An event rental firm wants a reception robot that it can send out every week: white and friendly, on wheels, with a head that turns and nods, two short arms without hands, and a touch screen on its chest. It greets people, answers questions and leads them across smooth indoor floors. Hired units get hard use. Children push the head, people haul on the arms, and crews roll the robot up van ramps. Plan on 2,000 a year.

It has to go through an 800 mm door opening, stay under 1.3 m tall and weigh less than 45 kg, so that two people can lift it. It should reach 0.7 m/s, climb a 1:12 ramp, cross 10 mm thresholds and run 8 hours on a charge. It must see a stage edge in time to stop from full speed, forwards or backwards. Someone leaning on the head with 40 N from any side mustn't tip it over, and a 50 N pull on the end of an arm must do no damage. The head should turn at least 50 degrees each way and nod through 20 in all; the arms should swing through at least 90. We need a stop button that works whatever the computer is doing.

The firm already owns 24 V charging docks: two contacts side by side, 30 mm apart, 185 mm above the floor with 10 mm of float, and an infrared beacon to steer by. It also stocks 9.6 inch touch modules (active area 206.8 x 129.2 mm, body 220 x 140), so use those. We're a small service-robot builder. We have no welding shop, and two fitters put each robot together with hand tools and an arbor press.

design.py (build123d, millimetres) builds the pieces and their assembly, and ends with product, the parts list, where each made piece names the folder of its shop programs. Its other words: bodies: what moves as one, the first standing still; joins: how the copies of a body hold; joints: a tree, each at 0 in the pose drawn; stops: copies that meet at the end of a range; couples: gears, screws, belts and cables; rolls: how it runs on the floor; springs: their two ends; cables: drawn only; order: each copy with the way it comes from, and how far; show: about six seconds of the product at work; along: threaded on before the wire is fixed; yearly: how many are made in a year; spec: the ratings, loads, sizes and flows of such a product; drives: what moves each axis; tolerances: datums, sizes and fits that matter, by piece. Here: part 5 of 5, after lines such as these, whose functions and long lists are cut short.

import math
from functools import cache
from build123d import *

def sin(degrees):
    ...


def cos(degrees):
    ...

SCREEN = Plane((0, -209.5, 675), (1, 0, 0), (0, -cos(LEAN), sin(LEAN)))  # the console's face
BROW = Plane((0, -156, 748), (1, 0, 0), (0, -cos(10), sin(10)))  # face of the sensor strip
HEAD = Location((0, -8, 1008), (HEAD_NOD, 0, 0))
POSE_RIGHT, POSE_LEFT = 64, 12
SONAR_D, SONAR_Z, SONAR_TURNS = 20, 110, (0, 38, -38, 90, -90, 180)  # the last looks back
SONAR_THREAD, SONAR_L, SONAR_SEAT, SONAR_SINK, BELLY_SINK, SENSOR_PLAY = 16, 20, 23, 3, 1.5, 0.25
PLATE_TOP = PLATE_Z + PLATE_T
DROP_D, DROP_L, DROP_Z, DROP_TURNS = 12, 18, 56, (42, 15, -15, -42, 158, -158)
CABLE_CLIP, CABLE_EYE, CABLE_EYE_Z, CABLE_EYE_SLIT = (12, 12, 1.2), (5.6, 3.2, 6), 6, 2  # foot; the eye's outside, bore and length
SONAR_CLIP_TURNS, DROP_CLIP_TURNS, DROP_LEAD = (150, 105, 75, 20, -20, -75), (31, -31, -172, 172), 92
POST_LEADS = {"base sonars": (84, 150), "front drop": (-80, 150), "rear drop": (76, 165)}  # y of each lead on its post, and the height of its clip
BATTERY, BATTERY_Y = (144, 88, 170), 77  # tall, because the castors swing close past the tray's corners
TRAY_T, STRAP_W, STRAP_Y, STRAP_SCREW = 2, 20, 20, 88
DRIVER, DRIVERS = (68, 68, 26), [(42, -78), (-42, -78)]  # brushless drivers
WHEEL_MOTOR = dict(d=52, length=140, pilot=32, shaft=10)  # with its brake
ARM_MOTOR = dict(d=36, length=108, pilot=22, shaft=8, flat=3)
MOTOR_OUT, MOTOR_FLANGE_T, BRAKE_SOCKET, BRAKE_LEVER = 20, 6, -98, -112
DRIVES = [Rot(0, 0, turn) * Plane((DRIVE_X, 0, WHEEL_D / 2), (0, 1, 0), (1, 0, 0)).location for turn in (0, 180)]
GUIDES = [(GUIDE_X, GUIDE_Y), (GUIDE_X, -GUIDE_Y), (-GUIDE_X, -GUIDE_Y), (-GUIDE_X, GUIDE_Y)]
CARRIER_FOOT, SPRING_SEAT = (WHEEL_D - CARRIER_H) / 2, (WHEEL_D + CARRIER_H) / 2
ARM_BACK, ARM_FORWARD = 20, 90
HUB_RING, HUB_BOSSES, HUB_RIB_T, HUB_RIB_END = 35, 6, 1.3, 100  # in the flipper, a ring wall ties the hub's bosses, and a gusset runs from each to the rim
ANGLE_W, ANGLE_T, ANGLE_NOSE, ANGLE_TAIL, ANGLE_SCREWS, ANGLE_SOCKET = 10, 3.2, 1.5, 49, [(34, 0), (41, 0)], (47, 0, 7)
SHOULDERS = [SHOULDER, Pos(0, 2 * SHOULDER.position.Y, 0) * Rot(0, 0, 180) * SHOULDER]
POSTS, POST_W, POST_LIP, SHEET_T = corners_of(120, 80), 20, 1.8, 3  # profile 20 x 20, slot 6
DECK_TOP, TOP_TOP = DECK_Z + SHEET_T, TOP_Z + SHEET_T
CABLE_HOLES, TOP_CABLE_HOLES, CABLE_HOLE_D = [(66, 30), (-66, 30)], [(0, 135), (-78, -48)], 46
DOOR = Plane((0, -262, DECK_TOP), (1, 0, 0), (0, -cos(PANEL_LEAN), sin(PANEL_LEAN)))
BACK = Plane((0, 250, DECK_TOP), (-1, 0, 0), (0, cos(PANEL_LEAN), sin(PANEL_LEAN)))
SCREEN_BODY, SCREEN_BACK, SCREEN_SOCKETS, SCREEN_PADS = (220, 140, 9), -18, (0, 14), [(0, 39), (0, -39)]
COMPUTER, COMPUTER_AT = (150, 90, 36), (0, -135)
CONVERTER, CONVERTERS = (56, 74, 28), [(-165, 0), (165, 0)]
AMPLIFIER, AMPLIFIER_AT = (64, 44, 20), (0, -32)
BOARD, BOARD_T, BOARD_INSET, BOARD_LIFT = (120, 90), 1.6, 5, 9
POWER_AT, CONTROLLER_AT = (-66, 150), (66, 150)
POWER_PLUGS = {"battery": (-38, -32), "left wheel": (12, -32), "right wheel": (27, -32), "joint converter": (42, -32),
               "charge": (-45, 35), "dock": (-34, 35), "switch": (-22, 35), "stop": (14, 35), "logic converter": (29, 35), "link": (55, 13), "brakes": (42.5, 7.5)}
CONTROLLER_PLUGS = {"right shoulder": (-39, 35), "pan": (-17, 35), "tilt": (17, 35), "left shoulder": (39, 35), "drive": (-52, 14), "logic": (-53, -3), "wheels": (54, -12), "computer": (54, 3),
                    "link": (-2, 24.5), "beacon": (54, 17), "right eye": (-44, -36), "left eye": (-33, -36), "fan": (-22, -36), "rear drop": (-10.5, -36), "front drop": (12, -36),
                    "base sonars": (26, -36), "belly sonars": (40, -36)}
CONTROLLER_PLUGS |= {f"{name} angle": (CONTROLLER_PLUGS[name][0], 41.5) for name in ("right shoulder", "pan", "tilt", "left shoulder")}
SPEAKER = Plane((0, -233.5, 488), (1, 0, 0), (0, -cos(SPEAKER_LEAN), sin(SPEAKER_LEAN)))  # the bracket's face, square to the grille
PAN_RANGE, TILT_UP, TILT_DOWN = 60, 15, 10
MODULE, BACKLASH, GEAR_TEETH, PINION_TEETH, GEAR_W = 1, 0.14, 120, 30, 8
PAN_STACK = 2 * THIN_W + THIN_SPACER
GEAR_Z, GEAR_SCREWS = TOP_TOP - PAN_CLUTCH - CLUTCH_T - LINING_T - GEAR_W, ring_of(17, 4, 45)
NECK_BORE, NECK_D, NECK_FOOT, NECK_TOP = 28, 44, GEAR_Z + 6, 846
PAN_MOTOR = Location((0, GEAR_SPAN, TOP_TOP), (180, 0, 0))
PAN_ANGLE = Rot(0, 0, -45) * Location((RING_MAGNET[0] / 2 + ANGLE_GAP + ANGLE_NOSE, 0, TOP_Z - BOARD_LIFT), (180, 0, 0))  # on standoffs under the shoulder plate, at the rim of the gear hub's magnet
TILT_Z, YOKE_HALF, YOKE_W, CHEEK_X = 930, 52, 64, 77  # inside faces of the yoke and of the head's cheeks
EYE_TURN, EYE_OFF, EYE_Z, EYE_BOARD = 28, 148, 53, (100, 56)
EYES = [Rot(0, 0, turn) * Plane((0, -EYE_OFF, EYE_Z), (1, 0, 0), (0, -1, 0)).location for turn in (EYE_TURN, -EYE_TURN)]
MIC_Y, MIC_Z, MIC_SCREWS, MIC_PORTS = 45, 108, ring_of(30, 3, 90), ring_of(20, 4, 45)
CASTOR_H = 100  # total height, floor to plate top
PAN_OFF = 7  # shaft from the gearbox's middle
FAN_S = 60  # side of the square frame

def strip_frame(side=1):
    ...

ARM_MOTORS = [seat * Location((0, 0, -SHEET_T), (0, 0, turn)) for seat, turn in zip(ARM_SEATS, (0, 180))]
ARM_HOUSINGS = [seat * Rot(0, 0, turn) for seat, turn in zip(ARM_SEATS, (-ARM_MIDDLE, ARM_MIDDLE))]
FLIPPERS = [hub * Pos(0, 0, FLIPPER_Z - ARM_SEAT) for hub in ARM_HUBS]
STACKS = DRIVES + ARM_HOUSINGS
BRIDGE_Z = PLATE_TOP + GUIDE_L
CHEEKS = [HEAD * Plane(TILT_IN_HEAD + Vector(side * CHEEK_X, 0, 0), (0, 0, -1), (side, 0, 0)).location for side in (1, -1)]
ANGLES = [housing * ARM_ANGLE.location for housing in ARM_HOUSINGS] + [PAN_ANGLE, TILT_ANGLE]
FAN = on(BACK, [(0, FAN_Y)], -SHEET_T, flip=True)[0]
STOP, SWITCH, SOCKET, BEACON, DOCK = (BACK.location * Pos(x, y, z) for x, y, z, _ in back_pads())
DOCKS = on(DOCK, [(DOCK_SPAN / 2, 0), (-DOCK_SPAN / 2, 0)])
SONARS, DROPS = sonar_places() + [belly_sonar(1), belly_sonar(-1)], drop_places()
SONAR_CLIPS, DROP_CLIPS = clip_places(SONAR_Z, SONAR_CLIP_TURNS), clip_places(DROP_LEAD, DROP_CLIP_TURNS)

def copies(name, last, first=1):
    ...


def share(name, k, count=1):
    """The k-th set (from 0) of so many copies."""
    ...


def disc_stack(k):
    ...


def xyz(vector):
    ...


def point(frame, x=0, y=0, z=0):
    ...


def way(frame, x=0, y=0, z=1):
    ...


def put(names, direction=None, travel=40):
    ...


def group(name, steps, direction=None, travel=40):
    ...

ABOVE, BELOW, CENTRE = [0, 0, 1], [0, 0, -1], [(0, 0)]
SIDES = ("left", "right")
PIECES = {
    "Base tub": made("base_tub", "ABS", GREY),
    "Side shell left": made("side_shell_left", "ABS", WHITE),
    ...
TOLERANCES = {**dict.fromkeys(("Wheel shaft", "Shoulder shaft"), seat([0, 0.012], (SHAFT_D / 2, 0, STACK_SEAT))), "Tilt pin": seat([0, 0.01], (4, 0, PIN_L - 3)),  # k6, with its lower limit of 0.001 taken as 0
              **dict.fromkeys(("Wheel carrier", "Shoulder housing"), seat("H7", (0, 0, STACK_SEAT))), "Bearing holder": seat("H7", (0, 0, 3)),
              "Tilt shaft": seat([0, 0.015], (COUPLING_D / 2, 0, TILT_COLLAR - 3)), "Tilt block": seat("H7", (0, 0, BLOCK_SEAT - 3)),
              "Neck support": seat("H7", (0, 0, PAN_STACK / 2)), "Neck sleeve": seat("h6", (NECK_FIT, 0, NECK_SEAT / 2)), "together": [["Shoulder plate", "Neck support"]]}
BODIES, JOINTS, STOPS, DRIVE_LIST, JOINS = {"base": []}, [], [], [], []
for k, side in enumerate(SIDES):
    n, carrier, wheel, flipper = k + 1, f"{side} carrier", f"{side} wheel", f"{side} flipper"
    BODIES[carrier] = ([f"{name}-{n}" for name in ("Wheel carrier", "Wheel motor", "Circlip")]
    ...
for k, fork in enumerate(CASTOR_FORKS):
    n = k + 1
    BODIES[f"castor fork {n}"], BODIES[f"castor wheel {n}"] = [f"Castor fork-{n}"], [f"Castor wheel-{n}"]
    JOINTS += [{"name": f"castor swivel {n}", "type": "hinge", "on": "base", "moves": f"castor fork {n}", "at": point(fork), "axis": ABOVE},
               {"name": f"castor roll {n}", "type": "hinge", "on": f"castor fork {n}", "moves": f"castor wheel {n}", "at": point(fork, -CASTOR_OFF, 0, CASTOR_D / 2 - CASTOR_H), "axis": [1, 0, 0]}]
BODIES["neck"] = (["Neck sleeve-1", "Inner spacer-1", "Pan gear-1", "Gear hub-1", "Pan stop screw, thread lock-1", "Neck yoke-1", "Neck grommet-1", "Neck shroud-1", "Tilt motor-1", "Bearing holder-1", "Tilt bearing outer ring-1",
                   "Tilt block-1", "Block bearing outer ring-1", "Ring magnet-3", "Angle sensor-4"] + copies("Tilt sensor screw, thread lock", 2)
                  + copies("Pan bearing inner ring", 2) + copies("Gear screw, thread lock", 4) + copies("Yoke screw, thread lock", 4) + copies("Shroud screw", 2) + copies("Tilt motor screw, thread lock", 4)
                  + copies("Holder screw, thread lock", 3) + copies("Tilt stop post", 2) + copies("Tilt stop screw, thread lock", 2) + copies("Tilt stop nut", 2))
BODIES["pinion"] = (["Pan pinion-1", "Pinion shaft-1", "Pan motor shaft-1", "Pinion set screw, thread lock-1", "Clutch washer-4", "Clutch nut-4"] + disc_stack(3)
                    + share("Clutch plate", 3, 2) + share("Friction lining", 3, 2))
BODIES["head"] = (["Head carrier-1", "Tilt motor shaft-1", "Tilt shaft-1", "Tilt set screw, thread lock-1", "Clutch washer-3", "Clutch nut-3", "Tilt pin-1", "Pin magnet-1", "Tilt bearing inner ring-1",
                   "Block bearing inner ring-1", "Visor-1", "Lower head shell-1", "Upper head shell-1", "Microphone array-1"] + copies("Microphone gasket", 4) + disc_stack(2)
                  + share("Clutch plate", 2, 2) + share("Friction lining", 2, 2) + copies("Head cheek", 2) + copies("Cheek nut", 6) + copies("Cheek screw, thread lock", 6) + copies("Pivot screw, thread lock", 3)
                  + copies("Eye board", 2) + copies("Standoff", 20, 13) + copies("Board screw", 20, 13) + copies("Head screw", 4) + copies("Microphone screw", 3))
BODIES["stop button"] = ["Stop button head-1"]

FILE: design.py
JOINTS += [{"name": "head pan", "type": "hinge", "on": "base", "moves": "neck", "at": [0, 0, TOP_TOP + PAN_STACK / 2], "axis": ABOVE, "range": [-PAN_RANGE, PAN_RANGE]},
           {"name": "pan pinion", "type": "hinge", "on": "base", "moves": "pinion", "at": point(PAN_MOTOR), "axis": ABOVE},
           {"name": "head tilt", "type": "hinge", "on": "neck", "moves": "head", "at": [0, 0, TILT_Z], "axis": [1, 0, 0], "range": [-TILT_UP, TILT_DOWN]},
           {"name": "stop button", "type": "slide", "on": "base", "moves": "stop button", "at": point(STOP, z=11), "axis": way(STOP, z=-1), "range": [0, 5], "holds_by": ["Stop button head-1", "Stop button body-1"]}]
DRIVE_LIST += [{"joint": "head pan", "by": ["Pan motor-1", "Pan motor shaft-1"], "rated": 2.5, "peak": 5, "speed": 52},  # the pinion's clutch slips at 5 N m on the neck
               {"joint": "head tilt", "by": ["Tilt motor-1", "Tilt motor shaft-1"], "rated": 3.5, "peak": 3.5, "speed": 48}]  # the clutch slips at 3.5 N m
JOINS += [["Neck collar-1", "Chest panel-1", "glue"], ["Sensor strip-1", "Chest panel-1", "glue"], ["Depth camera-1", "Sensor strip-1", "glue"],
          ["Speaker gasket-1", "Loudspeaker-1", "glue"], ["Neck grommet-1", "Neck yoke-1", "snap"],
          ["Visor-1", "Upper head shell-1", "glue"], ["Ring magnet-3", "Gear hub-1", "glue"], ["Pin magnet-1", "Tilt pin-1", "glue"],  # the magnets with epoxy
          ["Tilt pin-1", "Tilt bearing inner ring-1", "press"], ["Tilt shaft-1", "Block bearing inner ring-1", "press"]]  # k6 seats, drawn at the bore's size
JOINS += [[buffer, rod, "press"] for name in ("Droop buffer", "Bump buffer") for buffer, rod in zip(copies(name, 4), copies("Guide rod", 4))]
JOINS += [[dowel, "Neck support-1", "press"] for dowel in copies("Support dowel", 2)] + [[foam, "Microphone array-1", "glue"] for foam in copies("Microphone gasket", 4)]
JOINS += [[clip, seat, "glue"] for clip, seat in zip(copies("Cable clip", 13), ["Post-1", "Post-2", "Post-1"] + ["Base tub-1"] * 10)]
for fixed, loose in zip(share("Hatch magnet", 0, 4), share("Hatch magnet", 1, 4)):
    JOINS += [[fixed, "Belly frame-1", "glue"], [loose, "Belly hatch-1", "glue"], [fixed, loose, "magnet"]]
JOINS += [[inner, shaft, "press"] for k, shaft in enumerate(copies("Wheel shaft", 2) + copies("Shoulder shaft", 2)) for inner in share("Bearing inner ring", k, 2)]  # k6 seats, drawn at the bore's size
CLINCHED = {"Electronics deck-1": copies("Module nut", 10) + copies("Fan nut", 4) + copies("Back nut", 4) + copies("Frame nut", 4) + copies("Standoff", 12),
            "Shoulder plate-1": copies("Housing nut", 8) + copies("Support nut", 4) + copies("Pan sensor standoff", 2) + copies("Back nut", 6, 5), "Speaker bracket-1": copies("Speaker nut", 2), "Head carrier-1": copies("Standoff", 20, 13),
            **{f"Castor bracket-{k + 1}": share("Castor nut", k, 4) for k in range(4)}, **{f"Head cheek-{k + 1}": share("Cheek nut", k, 3) for k in range(2)}}
JOINS += [[nut, sheet, "press"] for sheet, nuts in CLINCHED.items() for nut in nuts]


def spindle(k, shaft, housing):
    """Bearings on to the shaft, the shaft into its housing, and the circlip behind it."""
    out, back = way(STACKS[k]), way(STACKS[k], z=-1)
    bearing = lambda n: [f"Bearing outer ring-{n}", f"Bearing inner ring-{n}"]
    steps = [put(shaft), put(bearing(2 * k + 1), out, 80), put(f"Shaft spacer-{2 * k + 1}", out, 80), put(bearing(2 * k + 2), out, 80)]
    return [put(housing), *group(f"spindle {k + 1}", steps, back, 110), put(f"Circlip-{k + 1}", back, 40), put(f"Shaft spacer-{2 * k + 2}", out, 50)]


def wheel_drive(k):
    n, out, back = k + 1, way(DRIVES[k]), way(DRIVES[k], z=-1)
    steps = spindle(k, f"Wheel shaft-{n}", f"Wheel carrier-{n}") + [
        put(share("Guide bush", k, 2), ABOVE, 60), *group(f"{SIDES[k]} motor", [put([f"Wheel motor-{n}", f"Wheel motor shaft-{n}"]), put(f"Motor key-{n}", ABOVE, 10)], back),
        put(share("Wheel motor screw, thread lock", k, 4), back, 30),
        put(f"Wheel set screw, thread lock-{n}", ABOVE), put(f"Wheel key-{n}", ABOVE, 10), put([f"Wheel hub-{n}", f"Tyre-{n}"], out, 60), put(f"Wheel washer-{n}", out), put(f"Wheel screw, thread lock-{n}", out)]
    return group(f"{SIDES[k]} drive", steps, ABOVE, 180)


def angle_sensor(k):
    return [put(f"Angle sensor-{k + 1}", way(ANGLES[k]), 20), put(share("Angle sensor screw, thread lock", k, 2), way(ANGLES[k]), 20)]


def shoulder_drive(k):
    n, out = k + 1, way(SHOULDERS[k])
    return [put([f"Shoulder motor-{n}", f"Shoulder motor shaft-{n}"], way(SHOULDERS[k], z=-1), 25), put(share("Shoulder motor screw, thread lock", k, 4), out),
            *group(f"{SIDES[k]} shoulder", spindle(k + 2, f"Shoulder shaft-{n}", f"Shoulder housing-{n}"), out), put(share("Housing screw, thread lock", k, 4), out),
            put(f"Shoulder set screw, thread lock-{n}", way(ARM_HOUSINGS[k], 0, 1, 0), 25), *angle_sensor(k)]


def clutch(k, gripped, out):
    """What the clutch grips goes on between its two plates and linings."""
    return [put(f"Clutch plate-{2 * k + 1}", out), put(f"Friction lining-{2 * k + 1}", out), *gripped,
            *[put(name, out, 70) for name in (f"Friction lining-{2 * k + 2}", f"Clutch plate-{2 * k + 2}", *disc_stack(k), f"Clutch washer-{k + 1}", f"Clutch nut-{k + 1}")]]


def flipper_fitting(k):
    n, out, back = k + 1, way(SHOULDERS[k]), way(SHOULDERS[k], z=-1)
    steps = [put(f"Flipper inner-{n}"), put(f"Ring magnet-{n}", out), *group(f"{SIDES[k]} hub", [put(f"Flipper hub-{n}"), put(f"Shoulder stop screw, thread lock-{n}", back, 15)], out),
             put(share("Hub screw", k, HUB_BOSSES), out), put(f"Flipper outer-{n}", out), put(share("Flipper screw", k, 4), back), put(f"Flipper tip-{n}", way(FLIPPERS[k], 1, 0, 0))]
    return [*clutch(k, group(f"{SIDES[k]} flipper", steps, out, 60), out), put(f"Pivot cap-{n}", out)]


def cheek_fitting(k):
    return group(f"{SIDES[k]} cheek", [put(f"Head cheek-{k + 1}"), put(share("Cheek nut", k, 3), way(HEAD, z=-1), 10)], way(CHEEKS[k]), 50)


def nutted(name, k, seat):
    """A sensor goes in from outside, and its nut goes on from inside."""
    return [put(f"{name}-{k + 1}", way(seat), 25), put(f"{name} nut-{k + 1}", way(seat, z=-1), 25)]


LEFT, RIGHT = [1, 0, 0], [-1, 0, 0]
ORDER = [put("Base plate-1")]
for k in range(4):
    ORDER += group(f"castor {k + 1}", [put(f"Castor bracket-{k + 1}"), put(share("Castor nut", k, 4), ABOVE, 10),
                                       put([f"Castor {part}-{k + 1}" for part in ("plate", "fork", "wheel")], BELOW, 60), put(share("Castor screw, thread lock", k, 4), BELOW, 20)], ABOVE, 60)
ORDER += [put(copies("Bracket screw, thread lock", 8), ABOVE), put("Battery tray-1", ABOVE), put("Battery-1", ABOVE, 60)]
for n in (1, 2):
    ORDER += group(f"strap {n}", [put(f"Battery strap-{n}"), put(f"Battery pad-{n}", BELOW, 190)], ABOVE, 200)
ORDER += [put(copies("Strap screw", 4), ABOVE), put(copies("Wheel driver", 2), ABOVE), put(copies("Driver screw, thread lock", 4), ABOVE),
          put(copies("Guide rod", 4), ABOVE), put(copies("Droop buffer", 4), ABOVE, 130), *wheel_drive(0), *wheel_drive(1), put(copies("Guide screw, thread lock", 4), BELOW),
          put(copies("Bump buffer", 4), ABOVE), put(copies("Wheel spring", 4), ABOVE, 60), put(copies("Spring bridge", 2), ABOVE, 60),
          put(copies("Guide screw, thread lock", 8, 5), ABOVE), put(copies("Post", 4), ABOVE), put(copies("Post screw, thread lock", 4), BELOW),
          put(copies("Cable clip", 3), RIGHT, 15),
          *group("tub", [put("Base tub-1"), *[step for k in range(len(SONAR_TURNS)) for step in nutted("Ultrasonic sensor", k, SONARS[k])],
                         *[step for k, drop in enumerate(DROPS) for step in nutted("Drop sensor", k, drop)],
                         *[put(f"Cable clip-{n}", way(clip), 15) for n, clip in enumerate(SONAR_CLIPS + DROP_CLIPS, 4)]], BELOW, 180), put(copies("Tub washer", 6), BELOW), put(copies("Tub screw", 6), BELOW),
          put(copies("Deck screw", 2), RIGHT), put(copies("Deck screw", 4, 3), LEFT),
          *group("deck", [put("Electronics deck-1"), put(copies("Module nut", 10) + copies("Standoff", 12), BELOW, 20), put(copies("Fan nut", 4), way(BACK), 10), put(copies("Back nut", 4), way(BACK, z=-1), 10),
                          put(copies("Frame nut", 4), way(DOOR, z=-1), 10), put(copies("Grommet", 2), ABOVE), put(["Fan frame-1", "Fan rotor-1"], way(FAN)), put(copies("Fan screw", 4), way(FAN)),
                          *group("speaker", [put("Speaker bracket-1"), put(copies("Speaker nut", 2), way(SPEAKER, z=-1), 10), put("Loudspeaker-1", way(SPEAKER)), put(copies("Speaker screw", 2), way(SPEAKER)),
                                             put("Speaker gasket-1", way(SPEAKER))], ABOVE), put(copies("Speaker bracket screw", 2), ABOVE),
                          put(["Computer-1", "Amplifier-1", "Joint converter-1", "Logic converter-1"], ABOVE), put(copies("Module screw", 8), ABOVE),
                          put(["Power board-1", "Controller board-1"], ABOVE), put(copies("Board screw", 12), ABOVE)], ABOVE, 520),
          *[put(share(name, k, 2), out, 20) for name in ("Deck washer", "Deck nut") for k, out in enumerate((LEFT, RIGHT))],
          *group("shoulders", [put("Shoulder plate-1"), put(copies("Support nut", 4), BELOW, 10), put(copies("Pan sensor standoff", 2), ABOVE, 20), put(copies("Back nut", 6, 5), way(BACK, z=-1), 10),
                               *[put(share("Housing nut", k, 4), way(SHOULDERS[k], z=-1), 10) for k in (0, 1)], put(copies("Grommet", 4, 3), ABOVE), *shoulder_drive(0), *shoulder_drive(1), *angle_sensor(2),
                               *group("pan bearings", [put("Neck support-1"), put(copies("Support dowel", 2), BELOW, 15), put(["Pan bearing outer ring-2", "Pan bearing inner ring-2"], BELOW, 60), put(["Bearing spacer-1", "Inner spacer-1"], BELOW, 60),
                                                       put(["Pan bearing outer ring-1", "Pan bearing inner ring-1"], BELOW)], ABOVE),
                               put(copies("Support screw, thread lock", 4), ABOVE), put(["Pan motor-1", "Pan motor shaft-1"], ABOVE), put(copies("Pan motor screw, thread lock", 3), BELOW, 15), put("Pinion shaft-1", BELOW, 25),
                               put("Pinion set screw, thread lock-1", [0, 1, 0], 20), *clutch(3, [put("Pan pinion-1", BELOW)], BELOW)], ABOVE, 130),
          put(copies("Post screw, thread lock", 8, 5), ABOVE)]
for k, side in enumerate(SIDES):
    ORDER += [*group(f"{side} shell", [put(f"Side shell {side}-1"), *nutted("Ultrasonic sensor", 6 + k, SONARS[6 + k])], way(SHOULDERS[k]), 260), put(share("Side screw", k, 4), way(SHOULDERS[k], z=-1), 20)]
# The front cover is one bonded unit, which comes off by eight screws once the head is lifted out.
ORDER += [*group("front cover", [put("Chest panel-1"), put("Touch screen-1", way(SCREEN, z=-1), 120),
                                 *group("clamp", [put("Screen clamp-1"), put(copies("Screen pad", 2), way(SCREEN))], way(SCREEN, z=-1), 120), put(copies("Clamp screw", 4), way(SCREEN, z=-1)),
                                 *group("camera", [put("Sensor strip-1"), put("Depth camera-1", way(BROW, z=-1))], way(BROW)), put("Neck collar-1", ABOVE, 80),
                                 put("Trim strip left-1", way(strip_frame(1)), 120), put("Trim strip right-1", way(strip_frame(-1)), 120),
                                 *group("frame", [put("Belly frame-1"), put(share("Hatch magnet", 0, 4), way(DOOR), 10)], way(DOOR, z=-1), 60)], way(SCREEN), 320),
          put(copies("Chest screw", 4), way(SCREEN, z=-1), 600), put(copies("Frame washer", 4), way(DOOR)), put(copies("Frame screw", 4), way(DOOR)),
          *group("hatch", [put("Belly hatch-1"), put(share("Hatch magnet", 1, 4), way(DOOR, z=-1), 10)], way(DOOR))]
HEAD_STEPS = [put("Neck yoke-1"), put("Neck grommet-1", ABOVE), put(["Tilt bearing outer ring-1", "Tilt bearing inner ring-1"], RIGHT), put("Bearing holder-1", RIGHT),
              put(copies("Holder screw, thread lock", 3), RIGHT, 20), put("Tilt pin-1", RIGHT), put("Pin magnet-1", LEFT), put("Angle sensor-4", LEFT), put(copies("Tilt sensor screw, thread lock", 2), LEFT),
              put("Neck sleeve-1", BELOW), put(copies("Yoke screw, thread lock", 4), ABOVE)]
for n, out, back in ((1, LEFT, RIGHT), (2, RIGHT, LEFT)):
    HEAD_STEPS += [put(f"Tilt stop post-{n}", out), put(f"Tilt stop screw, thread lock-{n}", out), put(f"Tilt stop nut-{n}", back, 20)]
HEAD_STEPS += [put(["Tilt motor-1", "Tilt motor shaft-1"], RIGHT, 25), *group("tilt spindle", [put("Tilt shaft-1"), put(["Block bearing outer ring-1", "Block bearing inner ring-1"], RIGHT)], LEFT),
               put("Tilt set screw, thread lock-1", [0, 1, 0]), put("Tilt block-1", LEFT, 60), put(copies("Tilt motor screw, thread lock", 4), LEFT),
               *clutch(2, cheek_fitting(0), LEFT), *cheek_fitting(1), put(copies("Pivot screw, thread lock", 3), RIGHT),
               *group("carrier", [put("Head carrier-1"), *[put(share("Standoff", k + 3, 4), way(HEAD * eye, z=-1), 15) for k, eye in enumerate(EYES)]], way(HEAD), 150),
               put(copies("Cheek screw, thread lock", 6), way(HEAD)), put("Neck shroud-1", BELOW, 240), put(copies("Shroud screw", 2), ABOVE, 20)]
for k, eye in enumerate(EYES):
    HEAD_STEPS += [put(f"Eye board-{k + 1}", way(HEAD * eye), 15), put(share("Board screw", k + 3, 4), way(HEAD * eye), 15)]
HEAD_STEPS += [*group("crown", [put("Upper head shell-1"), put("Visor-1", way(HEAD, 0, -0.8, -0.6), 200),
                                *group("microphones", [put("Microphone array-1"), put(copies("Microphone gasket", 4), way(HEAD), 10)], way(HEAD, z=-1), 130),
                                put(copies("Microphone screw", 3), way(HEAD, z=-1))], way(HEAD), 200),
               {"put": ["Lower head shell-1"], "path": [way(HEAD, z=-70), [0, 0, -200]]},
               put(copies("Head screw", 4), way(HEAD, z=-1), 130), put("Pan stop screw, thread lock-1", [0, -1, 0], 20)]
ORDER += [*group("head", HEAD_STEPS, ABOVE, 220), {"group": "gear", "steps": [put("Pan gear-1"), put("Gear hub-1", ABOVE), put("Ring magnet-3", ABOVE)]},
          {"put": ["@gear"], "path": [[0, 0, -70], [0, 360, 0]]}, put(copies("Gear screw, thread lock", 4), BELOW, 20),
          *flipper_fitting(0), *flipper_fitting(1),
          *group("back", [put("Back panel-1"), put(["Stop button body-1", "Stop button head-1"], way(BACK), 60), put(["Main switch-1", "Charge socket-1", "Beacon receiver-1"] + copies("Dock contact", 2), way(BACK), 60),
                          put(copies("Contact washer", 2), way(BACK, z=-1), 60), put(["Stop button nut-1", "Switch nut-1", "Socket nut-1", "Receiver nut-1"] + copies("Contact nut", 2), way(BACK, z=-1), 60)], way(BACK), 120),
          put(copies("Back screw", 6), way(BACK), 70)]


# ---------------------------------------------------------------- harness
def cable(d, colour, *runs):
    """Each run is a body and the corners that the cable takes on it, rounded to 3.5 diameters; from one run to the next it hangs free."""
    through = []
    for body, *corners in runs:
        corners = [Vector(corner) for corner in corners]
        legs = [(b - a).normalized() for a, b in zip(corners, corners[1:])]
        stations = [(corners[0], legs[0])]
        for corner, before, after in zip(corners[1:], legs, legs[1:]):
            back = 3.5 * d * math.tan(math.radians(before.get_angle(after) / 2))
            stations += [(corner - before * back, before), (corner + after * back, after)]
        through += [[body, xyz(at), xyz(heading)] for at, heading in stations + [(corners[-1], legs[-1])]]
    return {"d": d, "finish": f"{colour} rubber", "through": through}


def leg(x, y, start, end):
    return [(x, y, start), (x, y, end)]


def from_power(name, z, pin=0):
    return leg(POWER_AT[0] + POWER_PLUGS[name][0] + pin, POWER_AT[1] + POWER_PLUGS[name][1], BOARD_TOP, z)


def from_controller(name, z):
    return leg(CONTROLLER_AT[0] + CONTROLLER_PLUGS[name][0], CONTROLLER_AT[1] + CONTROLLER_PLUGS[name][1], BOARD_TOP, z)


def from_module(module, x, z):
    """Up from the row of sockets on a boxed unit."""
    (_, length, height), at, floor = module
    return leg(at[0] + x, at[1] + length / 2 - 7, floor + height, z)


def to_module(module, x, z):
    return from_module(module, x, z)[::-1]


def through_hole(hole, turn, start, end):
    return leg(hole[0] + 11 * cos(turn), hole[1] + 11 * sin(turn), start, end)


def into_back(frame, deep, lead=22, x=0, y=0):
    """Straight into the back of a unit that reaches so deep behind its seat."""
    return [point(frame, x, y, -deep - lead), point(frame, x, y, -deep)]


def into_screen(x):
    return into_back(SCREEN, 7 - SCREEN_BACK, 112, x, SCREEN_SOCKETS[1])


def up_to(ends, z):
    """From the height z straight up to the first of these corners."""
    return [(*ends[0][:2], z), *ends]


def through_clips(clips):
    return [point(clip, x, 0, CABLE_EYE_Z) for clip in clips for x in (-10, 10)]


def down_the_post(name, start, end):
    return leg(POST_X, POST_LEADS[name][0], start, end)


def round_the_tub(a, b):
    """From one ultrasonic sensor of the base to the next, by their turns."""
    first, last = (SONARS[SONAR_TURNS.index(turn)] for turn in (a, b))
    clips = [clip for turn, clip in zip(SONAR_CLIP_TURNS, SONAR_CLIPS) if b < turn < a]
    return into_back(first, SONAR_L, 16, y=-1.7)[::-1] + through_clips(clips) + into_back(last, SONAR_L, 16, y=1.7)


def to_drop(k, side, z):
    """Down into the back of a drop sensor, from the height z."""
    return up_to(into_back(DROPS[k], DROP_L, 9, x=side * 1.7), z)


def to_angle(k, lead):
    """Straight into an angle sensor's socket."""
    x, y, z = ANGLE_SOCKET
    return [point(ANGLES[k], x, y, z + lead), point(ANGLES[k], x, y, z)]


def up_the_neck(lead, x, y, top):
    """The free length under the pan gear takes the twist."""
    corner = Vector(lead[-1])
    near = Vector(corner.X, corner.Y, 0).normalized() * 45
    return ("base", *lead, (near.X, near.Y, corner.Z)), ("neck", (x, y, GEAR_Z - 25), *top)


BOARD_TOP, OVER_CASTORS, NECK_LEAD = DECK_TOP + BOARD_LIFT + BOARD_T, CASTOR_H + 16, 590
SIGNAL_HOLE, POWER_HOLE = CABLE_HOLES
PC, AMP = (COMPUTER, COMPUTER_AT, DECK_TOP), (AMPLIFIER, AMPLIFIER_AT, DECK_TOP)
JOINT_RAIL, LOGIC_RAIL = ((CONVERTER, at, DECK_TOP) for at in CONVERTERS)
LEFT_DRIVER, RIGHT_DRIVER = ((DRIVER, at, PLATE_TOP) for at in DRIVERS)
POST_X = POSTS[0][0] - POST_W / 2 - CABLE_EYE_Z  # the sensor leads run down the posts
# Rails
#   24 V battery: 25 Ah pack, whose protection board reads its own thermistor; 20 A main fuse on the power board; charged at 3 A from socket or dock, through diodes.
#   24 V logic: 5 A fuse and main switch; it feeds the logic converter and, through both contacts of the stop button in series, the relays' coils and the wheel brakes.
#   24 V drive: behind two relays (30 A, in series); 10 A fuses to each wheel driver, 7.5 A to the joint converter. The controller closes K1, lets K3 charge the rail
#     through 47 ohm, then closes K2; at rest K3 drains the rail through the same resistor. It tries each for a weld at every start, and keeps them open while a charger's lead is in.
#   12 V drive: joint converter, 10 A, to the controller board's four bridges (DRV8871, limited to 2.4 A each).
#   12 V logic: logic converter, 5 A, to computer, screen, amplifier and the controller board; eyes and fan lie behind a 1 A fuse there.
#   5 V: converter on the controller board, 1 A, for encoders and sensors. Camera and microphones take theirs from USB.
# Loads
#   Wheel motors and their encoders: a wheel driver each (5 A, 10 A peak), 5 mm cable; commanded over CAN from J7. The drivers cap them at 88 rpm, 0.7 m/s.
#   Wheel brakes: power board J11 (0.17 A each, 0.75 A fuse), 3 mm leads. The stop button cuts their feed and the controller their return, whatever the
#     drive rail does; their springs then give 3 N m a wheel, which stops the robot at 1.9 m/s2 with all castors down. A 1:12 ramp asks 1.3.
#   Right shoulder, pan, tilt and left shoulder motors with their encoders: controller J3 to J6, 4 mm six-core cable.
#   Their angle sensors: controller J19 to J22, 2.5 mm three-core cable, each on a pulled-down analogue input.
#   Ultrasonic sensors: RS-485 chains from J8 (base) and J9 (belly). Eyes J13, J14; fan J15; the dock's beacon receiver J18.
#   Drop sensors: front four J11, rear two J12, each on its own core and pulled-down input, so that a dead sensor or a broken lead reads as a drop.
#   Stop button: power board J5; main switch J4. Power board J10 to controller J17: the returns of coils and brakes, and the volts of battery, drive rail, charger, dock and stop button.
#   Screen, camera, microphones and amplifier: the computer, which talks to the controller on J10. Loudspeaker: the amplifier, by a red and a black lead.
CABLES = [
    cable(7, "red", ("base", *from_power("battery", 445), *through_hole(POWER_HOLE, 100, 445, 284), *leg(0, BATTERY_Y, 284, PLATE_TOP + TRAY_T + BATTERY[2] + 9))),
    cable(5, "red", ("base", *from_power("left wheel", 430), *through_hole(POWER_HOLE, 0, 430, 215), *to_module(LEFT_DRIVER, 20, 215))),
    cable(5, "red", ("base", *from_power("right wheel", 440), *through_hole(POWER_HOLE, -50, 440, 190), *to_module(RIGHT_DRIVER, -20, 190))),
    cable(4, "red", ("base", *from_power("joint converter", 456), (-60, 60, 456), *to_module(JOINT_RAIL, -12, 456))),
    cable(4, "red", ("base", *from_power("logic converter", 464), (20, 62, 464), *to_module(LOGIC_RAIL, 17, 464))),
    cable(4, "yellow", ("base", *from_module(JOINT_RAIL, 10, 472), (-15, 62, 472), *from_controller("drive", 472)[::-1])),
    cable(3, "yellow", ("base", *from_module(LOGIC_RAIL, 8.5, 456), (45, 66, 456), *from_controller("logic", 456)[::-1])),
    cable(4, "yellow", ("base", *from_module(LOGIC_RAIL, -8.5, 444), *to_module(PC, 58, 444))),
    cable(3, "yellow", ("base", *from_module(LOGIC_RAIL, -17, 428), *to_module(AMP, 19, 428))),
    cable(3, "yellow", ("base", *from_module(LOGIC_RAIL, 0, into_screen(20)[0][2]), *into_screen(20))),
    cable(4, "grey", ("base", *from_power("link", 424), *from_controller("link", 424)[::-1])),
    cable(3, "black", ("base", *from_controller("beacon", 418), *leg(92, 243, 418, into_back(BEACON, 20)[0][2]), *into_back(BEACON, 20, 16))),
    cable(4, "black", ("base", *from_power("stop", 560), *up_to(into_back(STOP, 47), 560))),
    cable(4, "black", ("base", *from_power("switch", 425), (-50, 204, 425), *up_to(into_back(SWITCH, 36), 425))),
    cable(4, "red", ("base", *from_power("charge", 436), *up_to(into_back(SOCKET, 22), 436))),
    *[cable(2.5, colour, ("base", *from_power("dock", 418, pin), *leg(-92 + pin, 243, 418, into_back(dock, 16, lead)[0][2]), *into_back(dock, 16, lead)))
      for dock, colour, pin, lead in zip(DOCKS, ("red", "black"), (-2, 2), (20, 36))],
    cable(3, "grey", ("base", *from_controller("wheels", 432), (90, 100, 432), *through_hole(SIGNAL_HOLE, -30, 432, 170), *to_module(LEFT_DRIVER, 6, 170))),
    cable(3, "grey", ("base", *from_module(LEFT_DRIVER, -5, 78), (20, -75, 78), (-20, -75, 78), *to_module(RIGHT_DRIVER, 0, 78))),
    cable(3, "grey", ("base", *from_controller("computer", 438), (96, 100, 438), (90, 10, 438), *to_module(PC, 42, 438))),
    cable(3, "black", ("base", *from_controller("fan", 414), *through_hole(SIGNAL_HOLE, 160, 414, 362), *leg(*point(FAN, 0, -FAN_S / 2, 5)[:2], 362, point(FAN, 0, -FAN_S / 2, 5)[2]))),
    cable(3, "grey", ("base", *from_controller("base sonars", 426), *through_hole(SIGNAL_HOLE, 30, 426, 325), *down_the_post("base sonars", 325, SONAR_Z + 1.7), *into_back(SONARS[5], SONAR_L, 30, y=1.7))),
    *[cable(3, "grey", ("base", *round_the_tub(a, b))) for a, b in ((180, 90), (90, 38), (38, 0), (0, -38), (-38, -90))],
    cable(3, "grey", ("base", *from_controller("belly sonars", 448), (152, 104, 448), (152, -110, 448), *into_back(SONARS[6], SONAR_L, y=1.7))),
    cable(3, "grey", ("base", *into_back(SONARS[6], SONAR_L, 16, y=-1.7)[::-1], *into_back(SONARS[7], SONAR_L, 16))),
    cable(3, "black", ("base", *from_controller("front drop", 420), *through_hole(SIGNAL_HOLE, 200, 420, 315), *down_the_post("front drop", 315, OVER_CASTORS), (POST_X, -116, OVER_CASTORS), *to_drop(0, 1, OVER_CASTORS))),
    cable(3, "black", ("base", *from_controller("rear drop", 420), *through_hole(SIGNAL_HOLE, 90, 420, 300), *down_the_post("rear drop", 300, OVER_CASTORS), *to_drop(4, -1, OVER_CASTORS))),
    *[cable(3, "black", ("base", *to_drop(k, side, DROP_LEAD)[::-1], *through_clips(clips)[::-side], *to_drop(k + 1, -side, DROP_LEAD)))
      for k, side, clips in ((0, -1, DROP_CLIPS[:1]), (1, -1, []), (2, -1, DROP_CLIPS[1:2]), (4, 1, DROP_CLIPS[2:]))],
    cable(3, "black", ("base", *from_module(PC, 26, 436), *to_module(AMP, 7, 436))),
    *[cable(2, colour, ("base", *from_module(AMP, x - 17, into_back(SPEAKER, 0, 30)[0][2]), *into_back(SPEAKER, 0, 30, x))) for colour, x in (("red", -2), ("black", 2))],
    *[cable(d, "black", ("base", *from_module(PC, x, into_screen(x)[0][2]), into_screen(x)[1])) for d, x in ((5, -7), (4, 7))],
    cable(3.5, "black", ("base", *from_module(PC, -58, 560), *leg(*TOP_CABLE_HOLES[1], 560, point(BROW, 10, -1, -44)[2]), *into_back(BROW, 16, 28, 10, -1))),
    cable(4, "grey", ("base", *from_controller("pan", 530), *leg(*TOP_CABLE_HOLES[0], 530, 798), *into_back(PAN_MOTOR, 66.8, 23.2, 0, -PAN_OFF - 11))),
    cable(4, "grey", *up_the_neck(from_controller("tilt", NECK_LEAD + 10), 3, 4, [(3, 4, TILT_Z + 97), (23.2, 4, TILT_Z + 97)])),
    cable(2.5, "black", ("base", *from_controller("pan angle", 560), *up_to([point(PAN_ANGLE, *ANGLE_SOCKET)], 560))),
    cable(2.5, "black", *up_the_neck(from_controller("tilt angle", NECK_LEAD + 18), -2, 4.5, [(-2, 4.5, NECK_TOP + 20), *up_to(to_angle(3, 16), NECK_TOP + 20)])),
    cable(3.5, "black", *up_the_neck(from_module(PC, -42, NECK_LEAD) + [(-70, 0, NECK_LEAD)], -4, 0, [(-4, 0, NECK_TOP + 30)]), ("head", point(HEAD, -6, MIC_Y, -20), point(HEAD, -6, MIC_Y, MIC_Z - BOARD_T - 5))),
]
for k, (side, sign) in enumerate(zip(SIDES, (1, -1))):
    wheel_socket, arm_socket = ([point(motor, 0, size["d"] / 2 + lead, 7 - size["length"]) for lead in (reach, 2)] for motor, size, reach in ((DRIVES[k], WHEEL_MOTOR, 22), (ARM_MOTORS[k], ARM_MOTOR, 50)))
    CABLES += [cable(5, "black", ("base", *from_module((LEFT_DRIVER, RIGHT_DRIVER)[k], -sign * 21, 126)), (f"{side} carrier", *wheel_socket)),
               cable(3, "black", ("base", *from_power("brakes", 450, 2 * sign), *through_hole(POWER_HOLE, 200 + 20 * sign, 450, 200)),
                     (f"{side} carrier", *[point(DRIVES[k], 0, WHEEL_MOTOR["d"] / 2 + lead, BRAKE_SOCKET) for lead in (22, 2)])),
               cable(2.5, "black", ("base", *from_controller(f"{side} shoulder angle", 500), (sign * 60, 20, 500), *up_to(to_angle(k, 50), 500))),
               cable(4, "grey", ("base", *from_controller(f"{side} shoulder", 490), *up_to(arm_socket, 490))),
               cable(3, "black", *up_the_neck(from_controller(f"{side} eye", NECK_LEAD - 8 * k), 1 + sign * 2.5, -4, [(1 + sign * 2.5, -4, NECK_TOP + 30)]),
                     ("head", point(HEAD * EYES[k], 0, -70, 26 - EYE_OFF), point(HEAD * EYES[k], 0, 0, 26 - EYE_OFF), point(HEAD * EYES[k], 0, 0, BOARD_LIFT)))]

product = {
    "name": "Wheeled reception robot",
    "yearly": 2000,
    "pieces": PIECES,
    "bodies": BODIES,
    "joins": JOINS,
    "joints": JOINTS,
    "stops": STOPS,
    "couples": [{"follows": "pan pinion", "drive": "head pan", "ratio": -GEAR_TEETH / PINION_TEETH, "between": ["Pan pinion-1", "Pan gear-1"]}],
    "drives": DRIVE_LIST,
    "springs": [{"copy": f"Wheel spring-{k + 1}", "from": [f"{SIDES[k // 2]} carrier", [x, y, SPRING_SEAT]], "to": ["base", [x, y, BRIDGE_Z]]} for k, (x, y) in enumerate(GUIDES)],
    "rolls": {"along": [0, -1, 0], "wheels": [["left wheel", "Tyre-1"], ["right wheel", "Tyre-2"]] + [[f"castor roll {n}", f"Castor wheel-{n}"] for n in (1, 2, 3, 4)]},
    "tolerances": TOLERANCES,
    "cables": CABLES,
    "order": ORDER,
    "show": [{"move": {"roll": 400, "right shoulder": -50}, "seconds": 1.5},
             {"light": True, "move": {"head pan": -42, "head tilt": -TILT_UP}, "seconds": 1},
             {"move": {"head tilt": TILT_DOWN, "right shoulder": ARM_FORWARD - POSE_RIGHT}, "seconds": 1},
             {"move": {"head pan": 45, "head tilt": 0, "left shoulder": 70, "right shoulder": -45}, "seconds": 1.5},
             {"move": {"roll": 0, "head pan": 0, "left shoulder": 0, "right shoulder": 0}, "seconds": 1.5}],
    "spec": {"grams": 41000,
             "size": [None, None, 1150], "volts": 24, "watts": 55, "run_hours": 8},
}
